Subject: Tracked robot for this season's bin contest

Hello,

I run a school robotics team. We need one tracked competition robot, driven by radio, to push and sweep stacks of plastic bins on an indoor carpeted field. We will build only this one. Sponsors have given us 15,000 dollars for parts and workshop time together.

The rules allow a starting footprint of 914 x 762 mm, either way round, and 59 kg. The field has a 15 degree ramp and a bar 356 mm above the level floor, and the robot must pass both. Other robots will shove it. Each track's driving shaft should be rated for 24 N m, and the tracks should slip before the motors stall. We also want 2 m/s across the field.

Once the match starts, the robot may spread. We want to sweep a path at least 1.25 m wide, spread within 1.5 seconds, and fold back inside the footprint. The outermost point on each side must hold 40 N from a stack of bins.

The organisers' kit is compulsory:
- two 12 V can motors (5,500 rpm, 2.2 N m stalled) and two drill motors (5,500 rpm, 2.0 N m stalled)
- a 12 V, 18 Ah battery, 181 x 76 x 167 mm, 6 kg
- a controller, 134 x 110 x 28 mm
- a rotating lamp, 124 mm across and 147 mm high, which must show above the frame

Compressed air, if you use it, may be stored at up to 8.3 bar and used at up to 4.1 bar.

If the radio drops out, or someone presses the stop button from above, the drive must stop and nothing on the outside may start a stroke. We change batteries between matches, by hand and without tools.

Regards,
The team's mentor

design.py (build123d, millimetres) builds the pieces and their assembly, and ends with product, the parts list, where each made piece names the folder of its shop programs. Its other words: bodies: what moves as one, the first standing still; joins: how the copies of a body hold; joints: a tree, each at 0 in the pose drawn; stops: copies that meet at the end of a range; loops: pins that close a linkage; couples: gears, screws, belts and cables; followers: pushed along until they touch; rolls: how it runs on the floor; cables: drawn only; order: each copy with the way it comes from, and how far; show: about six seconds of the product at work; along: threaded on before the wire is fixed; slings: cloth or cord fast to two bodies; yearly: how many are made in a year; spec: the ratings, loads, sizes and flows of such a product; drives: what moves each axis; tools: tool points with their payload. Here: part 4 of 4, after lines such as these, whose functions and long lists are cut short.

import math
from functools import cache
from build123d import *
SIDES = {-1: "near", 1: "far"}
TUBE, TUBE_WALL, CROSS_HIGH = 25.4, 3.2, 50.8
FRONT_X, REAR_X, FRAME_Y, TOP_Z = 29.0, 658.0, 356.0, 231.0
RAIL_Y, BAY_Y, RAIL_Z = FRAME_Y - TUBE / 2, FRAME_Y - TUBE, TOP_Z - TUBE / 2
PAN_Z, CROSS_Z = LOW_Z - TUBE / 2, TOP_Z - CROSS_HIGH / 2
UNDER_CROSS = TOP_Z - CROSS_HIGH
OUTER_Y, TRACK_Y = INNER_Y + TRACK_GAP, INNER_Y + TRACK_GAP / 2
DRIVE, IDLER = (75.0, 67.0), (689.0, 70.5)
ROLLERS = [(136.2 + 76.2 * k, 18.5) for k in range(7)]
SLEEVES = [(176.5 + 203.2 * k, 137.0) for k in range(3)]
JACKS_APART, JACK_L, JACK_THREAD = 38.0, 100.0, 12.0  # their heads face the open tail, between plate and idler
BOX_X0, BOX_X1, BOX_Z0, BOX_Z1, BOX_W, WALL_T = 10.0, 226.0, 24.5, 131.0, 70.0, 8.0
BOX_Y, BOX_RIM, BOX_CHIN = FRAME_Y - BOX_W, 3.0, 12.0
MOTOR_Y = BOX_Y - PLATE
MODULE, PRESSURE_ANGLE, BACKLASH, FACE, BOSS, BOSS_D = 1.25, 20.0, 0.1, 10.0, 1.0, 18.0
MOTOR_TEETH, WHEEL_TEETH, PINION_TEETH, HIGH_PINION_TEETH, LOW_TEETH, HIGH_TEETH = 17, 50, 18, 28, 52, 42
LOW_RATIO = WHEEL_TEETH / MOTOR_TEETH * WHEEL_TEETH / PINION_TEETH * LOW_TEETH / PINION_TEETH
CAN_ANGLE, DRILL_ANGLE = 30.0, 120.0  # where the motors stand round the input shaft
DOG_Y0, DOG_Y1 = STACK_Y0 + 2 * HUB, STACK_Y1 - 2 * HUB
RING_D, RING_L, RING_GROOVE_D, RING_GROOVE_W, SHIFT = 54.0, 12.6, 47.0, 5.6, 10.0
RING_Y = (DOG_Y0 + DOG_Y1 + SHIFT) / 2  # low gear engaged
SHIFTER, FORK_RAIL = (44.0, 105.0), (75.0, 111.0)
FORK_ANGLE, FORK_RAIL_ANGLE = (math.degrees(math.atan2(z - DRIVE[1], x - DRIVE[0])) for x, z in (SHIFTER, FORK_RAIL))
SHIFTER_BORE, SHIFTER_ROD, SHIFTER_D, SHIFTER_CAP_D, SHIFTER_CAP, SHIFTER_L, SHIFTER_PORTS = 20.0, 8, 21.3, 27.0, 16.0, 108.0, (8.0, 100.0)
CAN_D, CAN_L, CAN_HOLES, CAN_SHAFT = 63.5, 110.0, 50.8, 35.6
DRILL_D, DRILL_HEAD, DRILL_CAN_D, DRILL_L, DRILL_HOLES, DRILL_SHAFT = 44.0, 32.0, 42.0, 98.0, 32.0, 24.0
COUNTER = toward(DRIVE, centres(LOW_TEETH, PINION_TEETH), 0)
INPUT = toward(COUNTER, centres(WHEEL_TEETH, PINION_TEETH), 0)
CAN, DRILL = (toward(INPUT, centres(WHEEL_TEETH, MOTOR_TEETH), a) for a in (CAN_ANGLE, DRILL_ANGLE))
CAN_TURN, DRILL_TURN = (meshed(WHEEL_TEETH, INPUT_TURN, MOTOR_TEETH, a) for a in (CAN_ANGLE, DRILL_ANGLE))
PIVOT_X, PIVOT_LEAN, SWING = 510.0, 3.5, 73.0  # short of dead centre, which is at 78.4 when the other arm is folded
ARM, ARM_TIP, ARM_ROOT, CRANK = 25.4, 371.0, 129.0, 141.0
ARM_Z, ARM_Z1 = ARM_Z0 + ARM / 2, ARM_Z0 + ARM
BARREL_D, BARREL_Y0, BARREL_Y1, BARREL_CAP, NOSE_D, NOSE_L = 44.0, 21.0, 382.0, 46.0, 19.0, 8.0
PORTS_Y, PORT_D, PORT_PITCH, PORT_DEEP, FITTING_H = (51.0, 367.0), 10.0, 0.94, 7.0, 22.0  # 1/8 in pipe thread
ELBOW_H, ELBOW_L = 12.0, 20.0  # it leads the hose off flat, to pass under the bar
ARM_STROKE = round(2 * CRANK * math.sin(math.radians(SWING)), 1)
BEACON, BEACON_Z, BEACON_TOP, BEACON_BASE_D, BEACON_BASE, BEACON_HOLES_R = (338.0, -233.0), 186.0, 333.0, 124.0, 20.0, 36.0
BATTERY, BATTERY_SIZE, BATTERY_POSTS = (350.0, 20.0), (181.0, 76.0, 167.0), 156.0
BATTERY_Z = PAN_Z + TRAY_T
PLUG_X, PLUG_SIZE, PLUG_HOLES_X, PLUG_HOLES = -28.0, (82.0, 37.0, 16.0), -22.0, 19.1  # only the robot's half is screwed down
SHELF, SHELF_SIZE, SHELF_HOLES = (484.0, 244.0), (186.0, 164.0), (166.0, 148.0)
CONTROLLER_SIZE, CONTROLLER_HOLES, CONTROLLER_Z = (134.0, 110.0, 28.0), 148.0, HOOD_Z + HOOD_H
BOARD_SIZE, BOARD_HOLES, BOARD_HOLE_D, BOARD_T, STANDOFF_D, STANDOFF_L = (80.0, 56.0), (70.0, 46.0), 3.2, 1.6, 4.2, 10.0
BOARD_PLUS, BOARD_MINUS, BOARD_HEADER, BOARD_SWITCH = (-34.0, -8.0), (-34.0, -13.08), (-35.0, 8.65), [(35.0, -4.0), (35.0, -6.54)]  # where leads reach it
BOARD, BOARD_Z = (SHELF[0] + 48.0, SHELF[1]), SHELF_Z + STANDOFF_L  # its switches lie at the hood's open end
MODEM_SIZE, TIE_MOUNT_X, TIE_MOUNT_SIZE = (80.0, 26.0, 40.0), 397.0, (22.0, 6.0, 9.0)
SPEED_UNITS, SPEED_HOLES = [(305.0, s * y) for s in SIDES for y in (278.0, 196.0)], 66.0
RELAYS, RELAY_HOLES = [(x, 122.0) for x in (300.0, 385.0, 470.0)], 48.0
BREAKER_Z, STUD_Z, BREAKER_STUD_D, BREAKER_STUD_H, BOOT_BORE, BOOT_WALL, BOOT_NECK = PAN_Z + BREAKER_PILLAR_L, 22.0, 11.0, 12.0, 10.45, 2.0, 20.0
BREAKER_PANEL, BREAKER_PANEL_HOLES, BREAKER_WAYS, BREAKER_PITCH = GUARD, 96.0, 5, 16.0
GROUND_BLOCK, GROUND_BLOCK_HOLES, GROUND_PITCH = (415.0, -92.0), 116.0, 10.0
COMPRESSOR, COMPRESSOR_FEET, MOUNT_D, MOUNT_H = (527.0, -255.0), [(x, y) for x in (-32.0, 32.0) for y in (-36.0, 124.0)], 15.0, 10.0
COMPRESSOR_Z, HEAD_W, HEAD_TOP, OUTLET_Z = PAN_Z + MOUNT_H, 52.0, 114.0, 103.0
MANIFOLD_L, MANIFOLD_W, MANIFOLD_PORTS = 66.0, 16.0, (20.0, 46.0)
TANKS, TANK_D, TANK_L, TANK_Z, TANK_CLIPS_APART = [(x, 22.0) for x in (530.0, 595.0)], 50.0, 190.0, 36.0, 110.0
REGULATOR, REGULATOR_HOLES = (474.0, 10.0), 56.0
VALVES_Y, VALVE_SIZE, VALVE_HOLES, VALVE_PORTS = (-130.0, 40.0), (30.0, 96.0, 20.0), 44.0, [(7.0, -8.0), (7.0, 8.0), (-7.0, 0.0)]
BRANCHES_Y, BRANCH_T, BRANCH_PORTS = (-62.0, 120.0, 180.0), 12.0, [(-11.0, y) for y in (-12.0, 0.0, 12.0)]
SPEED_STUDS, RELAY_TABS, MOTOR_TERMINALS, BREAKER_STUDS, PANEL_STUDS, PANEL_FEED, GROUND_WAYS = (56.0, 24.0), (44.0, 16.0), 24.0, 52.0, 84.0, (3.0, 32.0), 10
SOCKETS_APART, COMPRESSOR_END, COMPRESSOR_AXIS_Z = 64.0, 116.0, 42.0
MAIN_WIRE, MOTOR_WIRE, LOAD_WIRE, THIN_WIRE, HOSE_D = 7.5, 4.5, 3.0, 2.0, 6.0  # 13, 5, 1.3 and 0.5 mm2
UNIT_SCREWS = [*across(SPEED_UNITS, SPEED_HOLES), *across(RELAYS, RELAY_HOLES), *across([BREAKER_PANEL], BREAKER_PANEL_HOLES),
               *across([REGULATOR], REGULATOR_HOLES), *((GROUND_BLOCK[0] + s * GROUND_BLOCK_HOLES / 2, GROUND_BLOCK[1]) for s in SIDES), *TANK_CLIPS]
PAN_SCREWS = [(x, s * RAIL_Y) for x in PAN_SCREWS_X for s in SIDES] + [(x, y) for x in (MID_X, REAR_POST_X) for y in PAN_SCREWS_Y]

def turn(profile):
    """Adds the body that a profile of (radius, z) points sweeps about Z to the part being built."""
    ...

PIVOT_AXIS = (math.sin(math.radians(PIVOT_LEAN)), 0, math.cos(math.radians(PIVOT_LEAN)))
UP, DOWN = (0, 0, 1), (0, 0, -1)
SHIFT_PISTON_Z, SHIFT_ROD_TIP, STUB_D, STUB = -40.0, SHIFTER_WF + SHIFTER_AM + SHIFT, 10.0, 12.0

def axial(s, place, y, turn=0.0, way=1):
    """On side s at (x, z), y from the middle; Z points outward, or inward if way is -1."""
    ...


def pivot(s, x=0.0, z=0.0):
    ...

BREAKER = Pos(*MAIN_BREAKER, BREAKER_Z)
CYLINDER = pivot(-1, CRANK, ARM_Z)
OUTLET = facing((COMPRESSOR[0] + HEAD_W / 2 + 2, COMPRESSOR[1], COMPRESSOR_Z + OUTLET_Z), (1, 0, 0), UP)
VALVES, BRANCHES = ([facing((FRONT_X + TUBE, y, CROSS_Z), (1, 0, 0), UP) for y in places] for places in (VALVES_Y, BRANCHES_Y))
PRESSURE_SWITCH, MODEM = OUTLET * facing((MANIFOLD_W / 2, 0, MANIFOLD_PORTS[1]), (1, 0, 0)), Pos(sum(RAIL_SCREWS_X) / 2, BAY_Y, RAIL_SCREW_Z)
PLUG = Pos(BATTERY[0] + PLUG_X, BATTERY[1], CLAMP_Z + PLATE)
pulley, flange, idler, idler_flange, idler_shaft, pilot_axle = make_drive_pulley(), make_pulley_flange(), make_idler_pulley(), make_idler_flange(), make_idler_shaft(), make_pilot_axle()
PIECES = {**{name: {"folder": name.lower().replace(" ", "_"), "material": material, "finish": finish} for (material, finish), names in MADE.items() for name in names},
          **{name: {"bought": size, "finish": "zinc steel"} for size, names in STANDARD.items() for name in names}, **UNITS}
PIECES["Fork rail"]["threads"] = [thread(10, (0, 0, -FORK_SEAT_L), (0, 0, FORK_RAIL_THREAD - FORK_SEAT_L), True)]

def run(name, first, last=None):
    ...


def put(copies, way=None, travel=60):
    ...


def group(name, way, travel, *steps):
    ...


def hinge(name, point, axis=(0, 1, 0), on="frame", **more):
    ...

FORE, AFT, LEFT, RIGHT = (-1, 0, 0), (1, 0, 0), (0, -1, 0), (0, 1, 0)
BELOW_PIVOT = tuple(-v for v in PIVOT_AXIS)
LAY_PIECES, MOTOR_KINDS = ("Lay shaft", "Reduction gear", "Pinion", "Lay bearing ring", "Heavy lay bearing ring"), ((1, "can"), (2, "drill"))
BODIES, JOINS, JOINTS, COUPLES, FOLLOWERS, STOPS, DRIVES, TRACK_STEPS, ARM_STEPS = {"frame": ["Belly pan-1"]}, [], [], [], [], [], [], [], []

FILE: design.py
for i, (s, side) in enumerate(SIDES.items()):
    def of(name, count=1, first=1, last=None):
        """This side's copies of a piece that has `count` on each side."""
        return run(name, i * count + first, i * count + (last or count))

    def one(name, count=1, k=1):
        return f"{name}-{i * count + k}"

    out, inward, on_axis = (0, s, 0), (0, -s, 0), lambda place, y: (place[0], s * y, place[1])
    track, dog, low, high, counter, first, shift, idle, swing = (f"{side} {name}" for name in ("track", "dog", "low gear", "high gear", "countershaft", "input shaft", "shift", "idler", "arm"))
    middle = BOX_Y + BOX_W / 2

    BODIES |= {
        track: [one("Output shaft"), one("Dog hub"), one("Drive pulley"), *of("Pulley flange", 2), *of("Flange screw", 6), *of("Output bearing ring", 2), one("Hex bearing ring"), *of("Short spacer", 4)],
        low: [one("Low gear"), one("Gear bush", 2, 2)],
        dog: [one("Dog ring"), *of("Dog pin", 3)],
        high: [one("High gear"), one("Gear bush", 2, 1)],
        counter: [*(one(name, 2, 2) for name in LAY_PIECES), one("High pinion"), one("Middle spacer"), one("Lay spacer")],
        first: [*(one(name, 2, 1) for name in LAY_PIECES), one("Long spacer")],
        **{f"{side} {motor} motor": [one(f"{motor.title()} motor shaft"), one("Motor pinion", 2, k), one("Motor key", 2, k), one("Pinion clip", 4, k), one("Pinion clip", 4, k + 2)] for k, motor in MOTOR_KINDS},
        shift: [one("Shift rod"), one("Shift fork"), *of("Fork nut", 2), one("Fork rail"), one("Rail nut")],
        idle: [one("Idler pulley"), one("Idler shaft"), *of("Idler flange", 2), *of("Idler flange screw", 6), *of("Idler bearing ring", 2), *of("Set screw", 2)],
        **{f"{side} roller {k}": [one("Road roller", 7, k)] for k in range(1, 8)},
        **{f"{side} top sleeve {k}": [one("Top sleeve", 3, k)] for k in range(1, 4)},
        swing: [one("Arm"), one("Arm bush"), one("Pivot spring"), *of("Root plate", 2), *of("Root bolt", 2), *of("Root nut", 2), *of("Eye bush", 2), *of("Lanyard washer", 2), one("Lanyard keeper"), one("Pin nut"), ("Barrel pin-1", "Rod pin-1")[i]],
    }
    welds = [("Mid post", "Low cross tube-1"), ("Rear post", "Low cross tube-2"), ("Corner post", "Front tube-1"), ("Top rail", "Front tube-1"), ("Top rail", "Rear tube-1"), ("Rear post", "Rear tube-1"),
             *((a, one(b)) for a, b in (("Low rail", "Mid post"), ("Low rail", "Rear post"), ("Short rail", "Mid post"), ("Short rail", "Corner post"), ("Top rail", "Mid post")))]
    JOINS += [[one(a), b, "weld"] for a, b in welds]  # TIG
    seated = {"Motor plate": [one("Output bearing", 2, 1), *of("Lay bearing", 2), one("Rail bush", 2, 1)], "Inner plate": [one("Hex bearing"), *of("Heavy lay bearing", 2), one("Rail bush", 2, 2)],
              "Outer plate": [one("Output bearing", 2, 2)], "Dog ring": of("Dog pin", 3), "High gear": [one("Gear bush", 2, 1)], "Low gear": [one("Gear bush", 2, 2)],
              "Idler shaft": [one("Idler pulley")], "Arm": [one("Arm bush")]}
    JOINS += [[copy, one(name), "press"] for name, copies in seated.items() for copy in copies] + [[one("Stop pad"), one("Stop plate"), "glue"]] + [[copy, one("Gearbox wall", 2, 1), "glue"] for copy in of("Gear cover", 2)]
    JOINS += [[copy, one("Gearbox wall", 2, k), "press"] for k in (1, 2) for copy in of("Wall dowel", 4, 2 * k - 1, 2 * k)]
    JOINS += [[one("Pinion clip", 4, k + n), one(f"{motor.title()} motor shaft"), "press"] for k, motor in MOTOR_KINDS for n in (0, 2)]
    JOINS += [[f"{side.title()} lanyard-1", other, "tie"] for other in ("Rear tube-1", one("Lanyard washer", 2, 1))]

    JOINTS += [
        hinge(track, on_axis(DRIVE, TRACK_Y)), hinge(high, on_axis(DRIVE, DOG_Y0 - FACE / 2)), hinge(low, on_axis(DRIVE, DOG_Y1 + FACE / 2)), hinge(counter, on_axis(COUNTER, middle)), hinge(first, on_axis(INPUT, middle)),
        hinge(f"{side} can motor", on_axis(CAN, MOTOR_Y)), hinge(f"{side} drill motor", on_axis(DRILL, MOTOR_Y)), hinge(idle, on_axis(IDLER, TRACK_Y)),
        *(hinge(f"{side} roller {k}", on_axis(place, TRACK_Y)) for k, place in enumerate(ROLLERS, 1)), *(hinge(f"{side} top sleeve {k}", on_axis(place, TRACK_Y)) for k, place in enumerate(SLEEVES, 1)),
        {"name": shift, "type": "slide", "on": "frame", "moves": shift, "at": on_axis(SHIFTER, MOTOR_Y), "axis": inward, "range": [0, SHIFT]},
        {"name": dog, "type": "slide", "on": track, "moves": dog, "at": on_axis(DRIVE, RING_Y), "axis": inward, "range": [0, SHIFT]},
        hinge(swing, pivot(s, 0, ARM_Z).position, [-s * v for v in PIVOT_AXIS], range=[0, SWING], after={f"{SIDES[-s]} arm": 0}),
    ]
    COUPLES += [  # as in low gear, 23.6:1; once shifted, the dog pins hold the high gear instead, 12.3:1, and the low gear runs free
        {"follows": low, "drive": track, "ratio": 1, "between": [one("Low gear"), one("Dog pin", 3, 1)]},
        {"follows": counter, "drive": low, "ratio": -LOW_TEETH / PINION_TEETH, "between": [one("Pinion", 2, 2), one("Low gear")]},
        {"follows": high, "drive": counter, "ratio": -HIGH_PINION_TEETH / HIGH_TEETH, "between": [one("High gear"), one("High pinion")]},
        {"follows": first, "drive": counter, "ratio": -WHEEL_TEETH / PINION_TEETH, "between": [one("Pinion", 2, 1), one("Reduction gear", 2, 2)]},
        *({"follows": f"{side} {motor} motor", "drive": first, "ratio": -WHEEL_TEETH / MOTOR_TEETH, "between": [one("Motor pinion", 2, k), one("Reduction gear", 2, 1)]} for k, motor in MOTOR_KINDS),
        *({"follows": name, "drive": track, "between": [BODIES[name][0], one("Drive pulley")], "belt": one("Track belt")} for name in (idle, *(f"{side} roller {k}" for k in range(1, 8)))),
        {"follows": f"{side} top sleeve 3", "drive": track, "between": [one("Top sleeve", 3, 3), one("Drive pulley")], "belt": one("Track belt"), "crossed": True},
    ]
    FOLLOWERS += [{"joint": dog, "between": [one("Dog ring"), one("Shift fork")], "pushed": True}]
    STOPS += [{"joint": swing, "at": 0, "between": [one("Arm"), one("Stop pad")]}]  # folded; when it is open, its lanyard is taut
    DRIVES += [  # rated at 40 A a motor and peak at stall, in low gear, less 15% for the gears; the cylinders at 4.1 bar
        {"joint": track, "by": [one("Can motor"), one("Can motor shaft")], "rated": 24, "peak": 80, "speed": round(5500 * 6 / LOW_RATIO), "brake": False},  # the drill motor gives nearly half of this
        {"joint": shift, "by": [one("Shift cylinder"), one("Shift rod")], "rated": 108, "peak": 128, "speed": 100},  # it frees the dogs under 7 N m; the controller also cuts the motors for 0.2 s at each shift
    ]

    def bearing(name, count, k, way):
        return put([one(name, count, k), one(name + " ring", count, k)], way, 20)

    def tensioner(k, track_side, other_side):
        return [put(one("Tension block", 2, k), track_side, 20), bearing("Idler bearing", 2, k, other_side), put(of("Bearing screw", 4, 2 * k - 1, 2 * k), other_side, 30)]

    def flange(name, screw, k, way):
        return [put(one(name, 2, k), way, 45), put(of(screw, 6, 3 * k - 2, 3 * k), way, 15)]

    def radial(turn):
        return (math.cos(math.radians(turn)), 0, math.sin(math.radians(turn)))

    TRACK_STEPS += [
        *group(f"{side} gearbox", out, 260,
               put(one("Motor plate")), bearing("Output bearing", 2, 1, out), bearing("Lay bearing", 2, 1, out), bearing("Lay bearing", 2, 2, out), put(one("Rail bush", 2, 1), out, 20),
               put([one("Can motor"), one("Can motor shaft")], inward), put(of("Can motor screw", 2), out, 30), put([one("Drill motor"), one("Drill motor shaft")], inward), put(of("Drill motor screw", 2), out, 30),
               put(of("Pinion clip", 4, 1, 2), out, 35), put(one("Motor key", 2, 1), radial(CAN_TURN), 10), put(one("Motor key", 2, 2), radial(DRILL_TURN), 10), put(of("Motor pinion", 2), out, 30), put(of("Pinion clip", 4, 3), out, 25),
               put([one("Shift cylinder"), one("Shift rod")], inward, 70), put(one("Nose nut"), out, 60), put(one("Fork nut", 2, 1), out, 30),
               put([*of("Lay shaft", 2), one("Output shaft")], out, 30), put(one("Reduction gear", 2, 1), out, 90), put([one("Lay spacer"), one("Short spacer", 4, 1)], out, 170), put(one("High pinion"), out, 90),
               *group(f"{side} hub", out, 160, put(one("High gear")), put(one("Gear bush", 2, 1), inward, 20), put(one("Dog hub"), out, 20)),
               *group(f"{side} dog", out, 150, put(one("Dog ring")), put(of("Dog pin", 3), out, 30), put(one("Shift fork"), radial(FORK_ANGLE), 40), put(one("Fork rail"), out, 50), put(one("Rail nut"), inward, 50)),
               put(one("Fork nut", 2, 2), out, 20), put([one("Middle spacer"), one("Long spacer")], out, 80), put(one("Pinion", 2, 2), out, 50),
               *group(f"{side} low gear", out, 130, put(one("Low gear")), put(one("Gear bush", 2, 2), out, 20)), put(one("Short spacer", 4, 2), out, 120),
               put(one("Reduction gear", 2, 2), out, 40), put(one("Pinion", 2, 1), out, 40),
               *(step for k in (1, 2) for step in group(f"{side} wall {k}", out, 90, put(one("Gearbox wall", 2, k)), put(one("Wall dowel", 4, 2 * k - 1), inward, 15), put(one("Wall dowel", 4, 2 * k), out, 15))),
               put(of("Wall screw", 12, 1, 6), inward, 20), put(of("Gear cover", 2), out, 90),
               *group(f"{side} inner plate", out, 110,
                      put(one("Inner plate")), bearing("Hex bearing", 1, 1, inward), bearing("Heavy lay bearing", 2, 1, inward), bearing("Heavy lay bearing", 2, 2, inward), put(one("Rail bush", 2, 2), inward, 20),
                      *tensioner(1, out, inward), put(one("Jack anchor"), out, 20), put(of("Anchor screw", 2), inward, 25),
                      put(of("Track axle", 8) + of("Pilot axle", 2), out, 20), put(of("Inner axle screw", 10), inward, 25)),
               put(of("Wall screw", 12, 7), out, 20)),
        put(of("Frame bolt", 5), out, 55),
        *({"put": [one(name, 5, k) for k in bolts], "path": [[0, -s * 30, 0], way]} for name in ("Frame washer", "Frame nut") for bolts, way in (((1, 3, 4, 5), [0, 0, 220]), ((2,), [60, 0, 0]))),
        put(of("Road roller", 7) + of("Top sleeve", 3), out, 90), put(one("Short spacer", 4, 3), out, 100),
        *group(f"{side} drive pulley", out, 90, put(one("Drive pulley")), *flange("Pulley flange", "Flange screw", 1, inward)),
        *group(f"{side} idler", out, 100, put(one("Idler pulley")), put(one("Idler shaft"), out, 100), *flange("Idler flange", "Idler flange screw", 1, inward)),
        put(one("Track belt"), out, 90), *flange("Pulley flange", "Flange screw", 2, out), *flange("Idler flange", "Idler flange screw", 2, out), put(one("Short spacer", 4, 4), out, 30),
        *group(f"{side} outer plate", out, 40, put(one("Outer plate")), bearing("Output bearing", 2, 2, inward), *tensioner(2, inward, out)),
        put(of("Outer axle screw", 10), out, 25), put(of("Set screw", 2), AFT, 15), put(of("Jack screw", 4), AFT, JACK_L),
    ]
    ARM_STEPS += [
        put(one("Stop shim"), UP, 40), *group(f"{side} stop", UP, 80, put(one("Stop plate")), put(one("Stop pad"), out, 10)), put(of("Stop washer", 2), out, 10), put(of("Stop screw", 2), out, 45),
        put(one("Pivot wedge", 2, 1), PIVOT_AXIS, 60), put(one("Pivot post"), PIVOT_AXIS, 70), put(one("Pivot wedge", 2, 2), BELOW_PIVOT, 25), put(one("Post nut"), BELOW_PIVOT, 20),
    ]

BODIES |= {"barrel": ["Arm cylinder-1", "Port fitting-1", "Elbow fitting-1"], "arm cylinder": ["Arm cylinder rod-1"], "beacon": ["Beacon reflector-1"]}
JOINS += [[a, b, "weld"] for a, b in (("Spine-1", "Low cross tube-1"), ("Spine-1", "Centre post-1"), ("Centre post-1", "Front tube-1"), ("Centre post-2", "Low cross tube-2"), ("Centre post-2", "Rear tube-1"))]
JOINS += [[copy, "Control shelf-1", "press"] for copy in run("Board standoff", 1, 4)] + [[f"Tank clip-{k}", f"Air tank-{(k + 1) // 2}", "clamp"] for k in range(1, 5)]
JOINS += [[f"Pan nut-{k}", tube_, "stake"] for k, tube_ in enumerate([*2 * run("Low rail", 1, 2), *2 * ["Low cross tube-1"], *2 * ["Low cross tube-2"]], 1)]  # a rivet nut is pulled to a bulge behind the wall
JOINS += [[copy, "Main breaker-1", "press"] for copy in run("Terminal boot", 1, 2)] + [["Tie mount-1", "Top rail-2", "glue"]]
JOINS += [[f"Panel nut-{k}", tube_, "stake"] for k, tube_ in enumerate([*2 * ["Front tube-1"], *2 * ["Rear tube-1"]], 1)]
JOINTS += [
    hinge("barrel", CYLINDER.position, PIVOT_AXIS, on="near arm"), hinge("beacon", (*BEACON, BEACON_Z + BEACON_BASE + 22), UP),
    {"name": "arm cylinder", "type": "slide", "on": "barrel", "moves": "arm cylinder", "at": list((CYLINDER * Pos(0, BARREL_Y1, 0)).position), "axis": LEFT, "range": [0, ARM_STROKE]},
]
DRIVES += [{"joint": "arm cylinder", "by": ["Arm cylinder-1", "Arm cylinder rod-1"], "rated": 420, "peak": 465, "speed": 250},
           {"joint": "beacon", "by": ["Beacon base-1", "Beacon reflector-1"], "rated": 0.02, "peak": 0.05, "speed": 540}]

ORDER = [
    *group("frame", UP, 10,
           put("Low cross tube-1"), put("Mid post-1", LEFT), put("Mid post-2", RIGHT), put(run("Low rail", 1, 2), AFT), put(run("Rear post", 1, 2), AFT), put("Low cross tube-2", UP, 200), put("Spine-1", FORE),
           put(run("Centre post", 1, 2), UP), put(run("Short rail", 1, 2), FORE), put(run("Corner post", 1, 2), FORE), put(run("Top rail", 1, 2), UP), put(["Front tube-1", "Rear tube-1"], UP)),
    put(run("Pan nut", 1, len(PAN_SCREWS)), DOWN, 15), put(run("Panel nut", 1, 2), FORE, 15), put(run("Panel nut", 3, 4), AFT, 15),
    put("Belly pan-1", DOWN, 20), put(run("Pan screw", 1, len(PAN_SCREWS)), DOWN, 20),
    *TRACK_STEPS,
    put("Battery tray-1", UP, 300), put(run("Tie rod", 1, 2), UP, 40), put(["Rod nut-1", "Rod nut-3"], UP, 200), put(["Rod nut-2", "Rod nut-4"], DOWN, 15),
    put([*run("Speed controller", 1, 4), *run("Relay module", 1, 3), "Breaker panel-1", "Ground block-1", "Regulator-1", *run("Tank clip", 1, 4)], UP, 300),
    put(run("Unit screw", 1, len(UNIT_SCREWS)), UP, 15), {"put": run("Air tank", 1, 2), "path": [[0, 175, 0], [0, 0, 300]]}, put(run("Rubber mount", 1, 4), UP, 15),
    *group("compressor", UP, 300, put("Compressor-1"), put("Manifold-1", AFT, 15), put(["Relief valve-1", "Pressure switch-1"], UP, 15), put("Vent valve-1", LEFT, 15), put("Store gauge-1", RIGHT, 15)),
    put(run("Compressor screw", 1, 4), UP, 15), put(["Arm valve-1", "Solenoid valve-1", *run("Hose branch", 1, 3)], AFT, 20), put(run("Valve screw", 1, 4) + run("Branch screw", 1, 3), AFT, 30),
    put(run("Pillar", 1, 8) + run("Breaker pillar", 1, 2), UP, 200), put(run("Pillar screw", 1, 10), DOWN, 15), put("Breaker guard-1", UP, 200), put(run("Guard screw", 1, 4), UP, 15),
    put("Main breaker-1", UP, 60), put(run("Breaker screw", 1, 2), UP, 15), put(run("Terminal boot", 1, 2), UP, 20),
    *group("shelf", UP, 200, put("Control shelf-1"), put(run("Board standoff", 1, 4), DOWN, 15), put("Selector board-1", UP, 10), put(run("Board screw", 1, 4), UP, 12)),
    *group("controller", UP, 200, put("Board hood-1"), put("Robot controller-1", UP, 10), put(run("Controller screw", 1, 2), UP, 20), put(run("Controller washer", 1, 2), DOWN, 12), put(run("Controller nut", 1, 2), DOWN, 12)),
    put(run("Hood washer", 1, 4), UP, 10), put(run("Hood screw", 1, 4), UP, 20), put(["Modem-1", "Tie mount-1"], LEFT, 20),
    *group("beacon", UP, 200, put("Beacon bracket-1"), put(["Beacon base-1", "Beacon bulb-1", "Beacon reflector-1", "Beacon lens-1"], UP, 10), put(run("Beacon screw", 1, 3), DOWN, 15)),
    put(run("Rail screw", 1, 2), LEFT, 45), put(run("Rail screw", 3, 4), RIGHT, 45), put(run("Bracket nut", 1, 2), RIGHT, 10),
    *(step for k, way in ((1, FORE), (2, AFT)) for step in (put(f"Number panel-{k}", way, 10), *(put(run(name, 2 * k - 1, 2 * k), way, 20) for name in ("Panel washer", "Panel screw")))),
    put("Battery-1", UP, 250), *group("battery clamp", UP, 60, put("Battery clamp-1"), put("Battery plug-1", UP, 10), put(run("Plug screw", 1, 2), UP, 25)), put(run("Wing nut", 1, 2), UP, 25),
    *ARM_STEPS,
    *group("arms", PIVOT_AXIS, 80,
           put(["Arm cylinder-1", "Arm cylinder rod-1"]), put(["Port fitting-1", "Elbow fitting-1"], PIVOT_AXIS, 15), put(["Eye bush-1", "Eye bush-3"], BELOW_PIVOT, 15), put(["Eye bush-2", "Eye bush-4"], PIVOT_AXIS, 15),
           *(step for k, side in enumerate(SIDES.values(), 1) for step in group(
               f"{side} arm", (-PIVOT_AXIS[2], 0, PIVOT_AXIS[0]), 60, put(f"Arm-{k}"), put(f"Arm bush-{k}", BELOW_PIVOT, 35), put(f"Root plate-{2 * k - 1}", BELOW_PIVOT, 10), put(f"Root plate-{2 * k}", PIVOT_AXIS, 10),
               put(run("Root bolt", 2 * k - 1, 2 * k), PIVOT_AXIS, 50), put(run("Root nut", 2 * k - 1, 2 * k), BELOW_PIVOT, 15))),
           put(["Lanyard washer-2", "Lanyard washer-4"], BELOW_PIVOT, 10), put(["Lanyard washer-1", "Lanyard washer-3"], BELOW_PIVOT, 10), put(run("Lanyard keeper", 1, 2), BELOW_PIVOT, 10),
           put(["Barrel pin-1", "Rod pin-1"], BELOW_PIVOT, 65), put(run("Pin nut", 1, 2), PIVOT_AXIS, 30)),
    put(run("Pivot spring", 1, 2), PIVOT_AXIS, 10), put(run("Post washer", 1, 2), PIVOT_AXIS, 10), put(run("Post screw", 1, 2), PIVOT_AXIS, 20),
    {"put": ["Near lanyard-1", "Far lanyard-1"], "in_place": "tied"},
]

# ---------------------------------------------------------------- wiring and hoses

def end(place, point, way=UP):
    return (place * Pos(*point)).position, (place * Pos(*way)).position - place.position


def on_pan(unit_place, x, y, z, way=UP):
    return end(Pos(*unit_place, PAN_Z), (x, y, z), way)


def battery_post(pole):
    return end(Pos(*BATTERY, BATTERY_Z), (pole * BATTERY_POSTS / 2, 11 - BATTERY_SIZE[1] / 2, BATTERY_SIZE[2] - 7), LEFT)


def plug_end(side, pole):
    return end(PLUG, (side * PLUG_SIZE[0] / 2, -8 * pole, PLUG_SIZE[2] / 2), (side, 0, 0))


def breaker_stud(side):
    return end(BREAKER, (side * (BREAKER_STUDS + BREAKER_STUD_D) / 2, 0, STUD_Z + BREAKER_STUD_H / 2), (side, 0, 0))


def branch_fuse(amps, k):
    return on_pan(BREAKER_PANEL, PANEL_STUDS / 2 * (1 if amps == 20 else -1), (k - (BREAKER_WAYS - 1) / 2) * BREAKER_PITCH, 24)


def ground(k):
    return on_pan(GROUND_BLOCK, (k - (GROUND_WAYS - 1) / 2) * GROUND_PITCH, 0, 20)


def speed_stud(k, side, pole):
    return on_pan(SPEED_UNITS[k], side * SPEED_STUDS[0] / 2, pole * SPEED_STUDS[1] / 2, 18)


def relay_tab(k, side, pole):
    return on_pan(RELAYS[k], side * RELAY_TABS[0] / 2, pole * RELAY_TABS[1] / 2, 22)


def motor_terminal(k, pole):
    place, angle, length = ((CAN, CAN_ANGLE, CAN_L), (DRILL, DRILL_ANGLE, DRILL_L))[k % 2]
    return end(axial(-1 if k < 2 else 1, place, MOTOR_Y, angle), (0, pole * MOTOR_TERMINALS / 2, -length - 5), DOWN)


def compressor_terminal(pole):
    return end(Pos(*COMPRESSOR, COMPRESSOR_Z), (pole * MOTOR_TERMINALS / 2, COMPRESSOR_END + 5, COMPRESSOR_AXIS_Z + 18), RIGHT)


def coil(k, pole, x=0.0):
    return end(VALVES[k], (x + 3 * pole, VALVE_SIZE[1] - 40, VALVE_SIZE[2] + 2))


def controller_output(k):
    return end(Pos(*SHELF, CONTROLLER_Z), (12 * (k - 3), -CONTROLLER_SIZE[1] / 2 - 5, 15), LEFT)


def controller_socket(side, y):
    return end(Pos(*SHELF, CONTROLLER_Z), (side * (CONTROLLER_SIZE[0] / 2 + 6), y, 14), (side, 0, 0))


def on_board(x, y, z, way=UP):
    return end(Pos(*BOARD, BOARD_Z + BOARD_T), (x, y, z), way)


def tank_end(k, side):
    return on_pan(TANKS[k], 0, side * (TANK_L / 2 + STUB), TANK_Z, (0, side, 0))


def valve_port(k, port_):
    return end(VALVES[k], (*VALVE_PORTS[port_], VALVE_SIZE[2] + STUB))


def branch_port(k, port_):
    return end(BRANCHES[k], (*BRANCH_PORTS[port_], BRANCH_T + STUB))


def shift_port(s, k):
    return end(axial(s, SHIFTER, MOTOR_Y, 90), (SHIFTER_CAP_D / 2 + STUB - 4, 0, -SHIFTER_PORTS[k]), AFT)


def barrel_port(k):
    y, z, way = ((PORTS_Y[0], FITTING_H, UP), (PORTS_Y[1] - ELBOW_L, ELBOW_H, LEFT))[k]
    return end(CYLINDER, (0, y, BARREL_D / 2 - 2 + z), way)


def cable(d, finish, start, stop, *way, on_barrel=0):
    """A lead between two ends, by way of some points; the first `on_barrel` of all its points move with the arm cylinder."""
    points = [start[0], *map(Vector, way), stop[0]]
    headings = [start[1], *((b - a).normalized() + (c - b).normalized() for a, b, c in zip(points, points[1:], points[2:])), -stop[1]]
    return {"d": d, "finish": finish, "through": [["barrel" if k < on_barrel else "frame", [round(v, 2) for v in p], [round(v, 3) for v in h.normalized()]] for k, (p, h) in enumerate(zip(points, headings))]}


def cable_tie(centre, side, finish, r=0.8 * TUBE, on_barrel=0):
    """A loose tie round a frame tube or the barrel, which passes it toward `side` and back."""
    top, out = Vector(0, 0, r), Vector(side) * r
    return cable(THIN_WIRE, finish, (top + centre, Vector(side)), (top + centre - out / 10, -Vector(side)), out + centre, -top + centre, -out + centre, on_barrel=on_barrel)


def cross_tube_tie(y):
    """A tie drawn tight round the rear cross tube."""
    x0, x1, z0, z1 = REAR_X - TUBE - THIN_WIRE, REAR_X + THIN_WIRE, UNDER_CROSS - THIN_WIRE, TOP_Z + THIN_WIRE
    corners = [(x1, z1 - 3), (x1, z0 + 3), (x1 - 3, z0), (x0 + 3, z0), (x0, z0 + 3), (x0, z1 - 3)]
    return cable(THIN_WIRE, BLACK, (Vector(x1 - 3, y, z1), Vector(AFT)), (Vector(x1 - 5, y, z1), Vector(FORE)), *((x, y, z) for x, z in corners), (x0 + 3, y, z1))


RED, BLACK, GREY, HOSE = "#d8202c plastic", "black plastic", "grey plastic", "#efe8d8 plastic"

# 12 V main rail: battery, 18 Ah -> plug -> main breaker, 120 A, whose button cuts everything -> breaker panel; the return is the ground block.
# Four 40 A branches: each feeds one speed controller (150 A peak), which drives one motor and brakes it by shorting it.
# Four 20 A branches: relay 1 -> beacon, 2.3 A, on one output and the shift valve's coil, 0.1 A, on the other; relay 2 -> the arm valve's two coils; relay 3 -> compressor, 11 A; robot controller, 1 A, which passes 12 V on to modem and selector board.
# 5 V rail: the selector board's regulator, 30 mA, for its lamps and pull-ups.
# Signals: modem -> controller; mode switches and pressure switch -> selector board -> digital inputs; pulse leads to the speed controllers; three relay leads. Loss of radio turns all outputs off.
# Air: compressor -> manifold, with relief valve, pressure switch, vent and gauge -> two tanks, 8.3 bar -> regulator, 4.1 bar -> arm valve, and one valve for both shift cylinders.
# Stop: without power or radio the arm valve centres and vents both ends of its cylinder, and friction at their pivots keeps the arms in place; the gearboxes fall back to low gear.
CABLES = [
    # battery, plug and main breaker
    cable(MAIN_WIRE, RED, battery_post(1), plug_end(1, 1), (463, -47, 203), (504, -16, 218), (476, 32, 220)),
    cable(MAIN_WIRE, BLACK, battery_post(-1), plug_end(1, -1), (306, -49, 203), (390, -50, 228), (407, -3, 234)),
    cable(MAIN_WIRE, RED, plug_end(-1, 1), breaker_stud(-1), (210, -35, 216), (209, -75, 216), (236, -98, 216), (254, -102, 216)),
    cable(MAIN_WIRE, BLACK, plug_end(-1, -1), ground(0), (238, 20, 196), (236, -50, 158), (290, -100, 126), (346, -96, 108)),
    cable(MAIN_WIRE, RED, breaker_stud(1), on_pan(BREAKER_PANEL, *PANEL_FEED, 32), (346, -102, 216), (373, -103, 208), (392, -107, 180), (400, -140, 126)),
    # air: store and supply
    cable(HOSE_D, HOSE, end(OUTLET, (0, -MANIFOLD_W / 2 - STUB, MANIFOLD_L - 8), LEFT), tank_end(1, -1), (604, -160, 108)),
    cable(HOSE_D, HOSE, tank_end(1, 1), tank_end(0, 1), (562, 161, 69)),
    cable(HOSE_D, HOSE, tank_end(0, -1), on_pan(REGULATOR, 0, -23, 28, LEFT), (501, -117, 69), (464, -91, 67)),
    cable(HOSE_D, HOSE, on_pan(REGULATOR, 0, 23, 28, RIGHT), branch_port(0, 1), (441, 80, 67), (327, 86, 94), (214, 35, 122), (130, -43, 179)),
    cable(HOSE_D, HOSE, branch_port(0, 2), valve_port(0, 2), (109, -86, 195), (111, -115, 197)),
    cable(HOSE_D, HOSE, branch_port(0, 0), valve_port(1, 2), (125, -8, 196)),
    # air: shift cylinders
    cable(HOSE_D, HOSE, valve_port(1, 0), branch_port(1, 1), (122, 84, 204)),
    cable(HOSE_D, HOSE, valve_port(1, 1), branch_port(2, 1), (134, 68, 208), (131, 140, 199)),
    cable(HOSE_D, HOSE, branch_port(2, 0), shift_port(1, 1), (103, 179, 191), (106, 159, 176), (88, 150, 160), (50, 173, 146)),
    cable(HOSE_D, HOSE, branch_port(1, 0), shift_port(1, 0), (105, 153, 188), (52, 245, 160)),
    cable(HOSE_D, HOSE, branch_port(2, 2), shift_port(-1, 1), (116, 136, 166), (109, -5, 128), (56, -161, 160)),
    cable(HOSE_D, HOSE, branch_port(1, 2), shift_port(-1, 0), (110, 88, 184), (104, -79, 149), (55, -241, 161)),
    # air: arm cylinder; each hose spans freely from the barrel to a place under the middle of the barrel's swing
    cable(HOSE_D, HOSE, barrel_port(0), valve_port(0, 1), (626, -293, 338), (457, -280, 204), (427, -210, 202), (329, -144, 209), (201, -131, 211), on_barrel=2),
    cable(HOSE_D, HOSE, barrel_port(1), valve_port(0, 0), (640, -60, 310), (617, -130, 330), (617, -238, 277), (445, -239, 196), (424, -182, 182), (329, -152, 200), (200, -141, 198), on_barrel=4),
    # speed controllers: supply
    cable(MOTOR_WIRE, RED, branch_fuse(40, 0), speed_stud(0, 1, -1), (385, -263, 97), (397, -308, 179), (335, -300, 101)),
    cable(MOTOR_WIRE, RED, branch_fuse(40, 1), speed_stud(1, 1, -1), (360, -228, 92), (335, -215, 89)),
    cable(MOTOR_WIRE, RED, branch_fuse(40, 3), speed_stud(2, 1, -1), (376, -179, 83), (465, -46, 131), (451, 124, 111), (351, 256, 78)),
    cable(MOTOR_WIRE, RED, branch_fuse(40, 4), speed_stud(3, 1, -1), (392, -152, 92), (456, -36, 132), (467, 88, 130), (381, 193, 90)),
    cable(MOTOR_WIRE, BLACK, ground(1), speed_stud(0, 1, 1), (381, -141, 86), (362, -297, 144), (328, -310, 133)),
    cable(MOTOR_WIRE, BLACK, ground(2), speed_stud(1, 1, 1), (356, -171, 91)),
    cable(MOTOR_WIRE, BLACK, ground(3), speed_stud(2, 1, 1), (411, -72, 97), (469, 37, 139), (444, 172, 110), (356, 267, 91)),
    cable(MOTOR_WIRE, BLACK, ground(4), speed_stud(3, 1, 1), (421, -76, 88), (454, 66, 132), (352, 193, 82)),
    # motors
    cable(MOTOR_WIRE, RED, speed_stud(0, -1, -1), motor_terminal(0, 1), (282, -296, 89), (286, -308, 180), (216, -138, 122)),
    cable(MOTOR_WIRE, BLACK, speed_stud(0, -1, 1), motor_terminal(0, -1), (277, -279, 101), (259, -278, 193), (225, -151, 155)),
    cable(MOTOR_WIRE, RED, speed_stud(1, -1, -1), motor_terminal(1, 1), (261, -186, 85), (187, -137, 92)),
    cable(MOTOR_WIRE, BLACK, speed_stud(1, -1, 1), motor_terminal(1, -1), (257, -168, 89), (170, -149, 102)),
    cable(MOTOR_WIRE, RED, speed_stud(2, -1, -1), motor_terminal(2, 1), (279, 236, 102), (271, 169, 118), (231, 134, 96)),
    cable(MOTOR_WIRE, BLACK, speed_stud(2, -1, 1), motor_terminal(2, -1), (278, 255, 103), (269, 181, 121), (224, 138, 109)),
    cable(MOTOR_WIRE, RED, speed_stud(3, -1, -1), motor_terminal(3, 1), (258, 168, 88), (191, 139, 102)),
    cable(MOTOR_WIRE, BLACK, speed_stud(3, -1, 1), motor_terminal(3, -1), (263, 189, 83), (211, 139, 81), (155, 139, 90)),
    # relays: supply
    cable(LOAD_WIRE, RED, branch_fuse(20, 1), relay_tab(0, 1, -1), (466, -184, 102), (468, -67, 111), (447, 53, 121), (349, 106, 98)),
    cable(LOAD_WIRE, BLACK, ground(6), relay_tab(0, 1, 1), (446, -60, 97), (442, 59, 128), (355, 113, 115)),
    cable(LOAD_WIRE, RED, branch_fuse(20, 2), relay_tab(1, 1, -1), (457, -191, 91), (465, -89, 117), (474, 27, 140), (418, 102, 90)),
    cable(LOAD_WIRE, BLACK, ground(7), relay_tab(1, 1, 1), (445, -71, 85), (460, 19, 125), (415, 114, 93)),
    cable(LOAD_WIRE, RED, branch_fuse(20, 3), relay_tab(2, 1, -1), (455, -171, 98), (472, -60, 121), (488, 78, 102)),
    cable(LOAD_WIRE, BLACK, ground(8), relay_tab(2, 1, 1), (443, -65, 78), (490, 1, 141), (490, 107, 99)),
    # beacon, valve coils and compressor
    cable(LOAD_WIRE, RED, relay_tab(0, -1, -1), end(Pos(*BEACON, BEACON_Z), (3, 0, 0), DOWN), (267, 98, 90), (250, -69, 97), (334, -221, 160)),
    cable(LOAD_WIRE, BLACK, ground(6), end(Pos(*BEACON, BEACON_Z), (-3, 0, 0), DOWN), (416, -112, 90), (346, -132, 112), (332, -182, 136)),
    cable(LOAD_WIRE, RED, relay_tab(1, -1, -1), coil(0, 1, 7.5), (357, 116, 76), (226, 63, 103), (171, -70, 129), (104, -177, 212)),
    cable(LOAD_WIRE, BLACK, ground(5), coil(0, -1, 7.5), (407, -99, 76), (264, -172, 136), (110, -187, 206)),
    cable(LOAD_WIRE, RED, relay_tab(1, -1, 1), coil(0, 1, -7.5), (354, 128, 77), (220, 74, 108), (164, -72, 124), (104, -177, 196)),
    cable(LOAD_WIRE, BLACK, ground(5), coil(0, -1, -7.5), (403, -102, 80), (264, -172, 130), (110, -189, 190)),
    cable(LOAD_WIRE, RED, relay_tab(0, -1, 1), coil(1, 1), (268, 128, 84), (208, 86, 119), (104, -12, 212)),
    cable(LOAD_WIRE, BLACK, ground(5), coil(1, -1), (416, -75, 77), (241, -60, 111), (100, -18, 192)),
    cable(LOAD_WIRE, RED, relay_tab(2, -1, -1), compressor_terminal(1), (464, 93, 99), (511, 10, 118), (535, -87, 106)),
    cable(LOAD_WIRE, BLACK, relay_tab(2, -1, 1), compressor_terminal(-1), (456, 105, 101), (477, 39, 122), (501, -45, 115)),
    # controller and selector board: supply
    cable(LOAD_WIRE, RED, branch_fuse(20, 4), controller_socket(1, -45), (467, -154, 97), (510, -84, 118), (584, -12, 108), (657, 63, 76), (654, 149, 169), (607, 189, 181)),
    cable(LOAD_WIRE, BLACK, ground(9), controller_socket(1, -37), (470, -81, 91), (523, -24, 133), (594, 46, 124), (650, 110, 72), (651, 200, 164), (604, 203, 185)),
    cable(LOAD_WIRE, RED, controller_socket(1, -27), on_board(*BOARD_PLUS, 4, FORE), (589, 212, 192), (561, 197, 169), (486, 198, 165), (471, 220, 162)),
    cable(LOAD_WIRE, BLACK, controller_socket(1, -19), on_board(*BOARD_MINUS, 4, FORE), (591, 219, 190), (561, 203, 163), (492, 197, 159), (478, 217, 160)),
    # signals
    cable(THIN_WIRE, RED, end(PRESSURE_SWITCH, (0, 3, 32)), on_board(*BOARD_SWITCH[0], 8), (617, -244, 201), (618, -90, 163), (634, 42, 163), (670, 194, 96), (590, 271, 178)),
    cable(THIN_WIRE, HOSE, end(PRESSURE_SWITCH, (0, -3, 32)), on_board(*BOARD_SWITCH[1], 8), (602, -249, 202), (625, -110, 162), (631, 25, 116), (671, 183, 142), (591, 282, 184)),
    cable(MOTOR_WIRE, GREY, on_board(*BOARD_HEADER, 8), controller_socket(-1, -SOCKETS_APART / 2), (484, 252, 185), (397, 245, 169), (378, 224, 194)),
    cable(LOAD_WIRE, GREY, end(MODEM, (MODEM_SIZE[0] / 2 + 5, -MODEM_SIZE[1] / 2, -13), AFT), controller_socket(-1, SOCKETS_APART / 2), (414, 297, 198), (317, 244, 211)),
    cable(LOAD_WIRE, GREY, controller_output(0), on_pan(SPEED_UNITS[2], 12, 24.5, 14), (437, 168, 205), (337, 219, 166), (328, 298, 89)),
    cable(LOAD_WIRE, GREY, controller_output(1), on_pan(SPEED_UNITS[3], 12, 24.5, 14), (412, 146, 201), (329, 188, 158), (306, 220, 95)),
    cable(LOAD_WIRE, GREY, controller_output(2), on_pan(SPEED_UNITS[1], 12, 24.5, 14), (462, 129, 208), (454, 3, 124), (320, -147, 76)),
    cable(LOAD_WIRE, GREY, controller_output(3), on_pan(SPEED_UNITS[0], 12, 24.5, 14), (479, 116, 199), (460, 33, 174), (428, -57, 148), (383, -145, 127), (337, -222, 99)),
    cable(LOAD_WIRE, GREY, controller_output(4), on_pan(RELAYS[0], 0, -3, 26), (474, 144, 199), (397, 123, 161), (327, 120, 114)),
    cable(LOAD_WIRE, GREY, controller_output(5), on_pan(RELAYS[1], 0, -3, 26), (475, 132, 183), (417, 118, 128)),
    cable(LOAD_WIRE, GREY, controller_output(6), on_pan(RELAYS[2], 0, -3, 26), (508, 138, 183), (483, 120, 123)),
    # cable ties
    *(cable_tie((x, s * RAIL_Y, RAIL_Z), RIGHT, HOSE) for x, s in ((400, -1), (84, 1), (168, 1), (290, 1))), *(cross_tube_tie(y) for y in (46, 56)),
    *(cable_tie((CYLINDER * Pos(0, y, 0)).position, AFT, HOSE, BARREL_D / 2 + THIN_WIRE / 2, on_barrel=5) for y in (77, 156)),
    cable(THIN_WIRE, HOSE, (Vector(645, 15, 95), Vector(AFT)), (Vector(660, 18, 42), Vector(1, 0, 1).normalized()), (669, 17, 66)),
]

product = {
    "name": "Tracked competition robot",
    "yearly": 1,
    "pieces": PIECES,
    "bodies": BODIES,
    "joins": JOINS,
    "joints": JOINTS,
    "stops": STOPS,
    "slings": [[f"{side.title()} lanyard-1", "frame", f"{side} arm"] for side in SIDES.values()],
    "loops": [{"between": ["arm cylinder", "far arm"], "at": list(pivot(1, CRANK, ARM_Z).position), "axis": PIVOT_AXIS}],
    "couples": COUPLES,
    "followers": FOLLOWERS,
    "drives": DRIVES,
    "rolls": {"along": [1, 0, 0], "wheels": [["near roller 7", "Road roller-7"], ["far roller 7", "Road roller-14"]], "driven_by": "near roller 7"},  # it runs on its two belts, and steers by their difference
    "cables": CABLES,
    "order": ORDER,
    "show": [{"light": True, "seconds": 0.2}, {"move": {"near shift": SHIFT, "far shift": SHIFT, "beacon": 180}, "seconds": 0.3}, {"move": {"near shift": 0, "far shift": 0, "beacon": 360}, "seconds": 0.3},
             {"move": {"near track": 360, "far track": 360, "beacon": 900}, "seconds": 1}, {"move": {"near arm": SWING, "far arm": SWING, "beacon": 1620}, "seconds": 1.3},
             {"move": {"near track": -360, "far track": -360, "beacon": 2520}, "seconds": 1.7}, {"move": {"near arm": 0, "far arm": 0, "beacon": 3240}, "seconds": 1.3}],
    "tools": [{"on": f"Arm-{k}", "at": list(pivot(s, -ARM_TIP, ARM_Z).position), "payload_kg": 0} for k, s in enumerate(SIDES, 1)],
    "spec": {
        "grams": 48000,
        "size": [754, 908, 333], "volts": 12,
        "loads": [*({"joint": f"{side} track", "newton_metres": 24} for side in SIDES.values()),  # the rated torque; on carpet the belt slips before it
                  *({"on": f"Arm-{k}", "newtons": 40, "way": [0, -s, 0], "at": list(pivot(s, -ARM_TIP, ARM_Z).position)} for k, s in enumerate(SIDES, 1))],  # a stack of bins against an arm's tip
    },
}
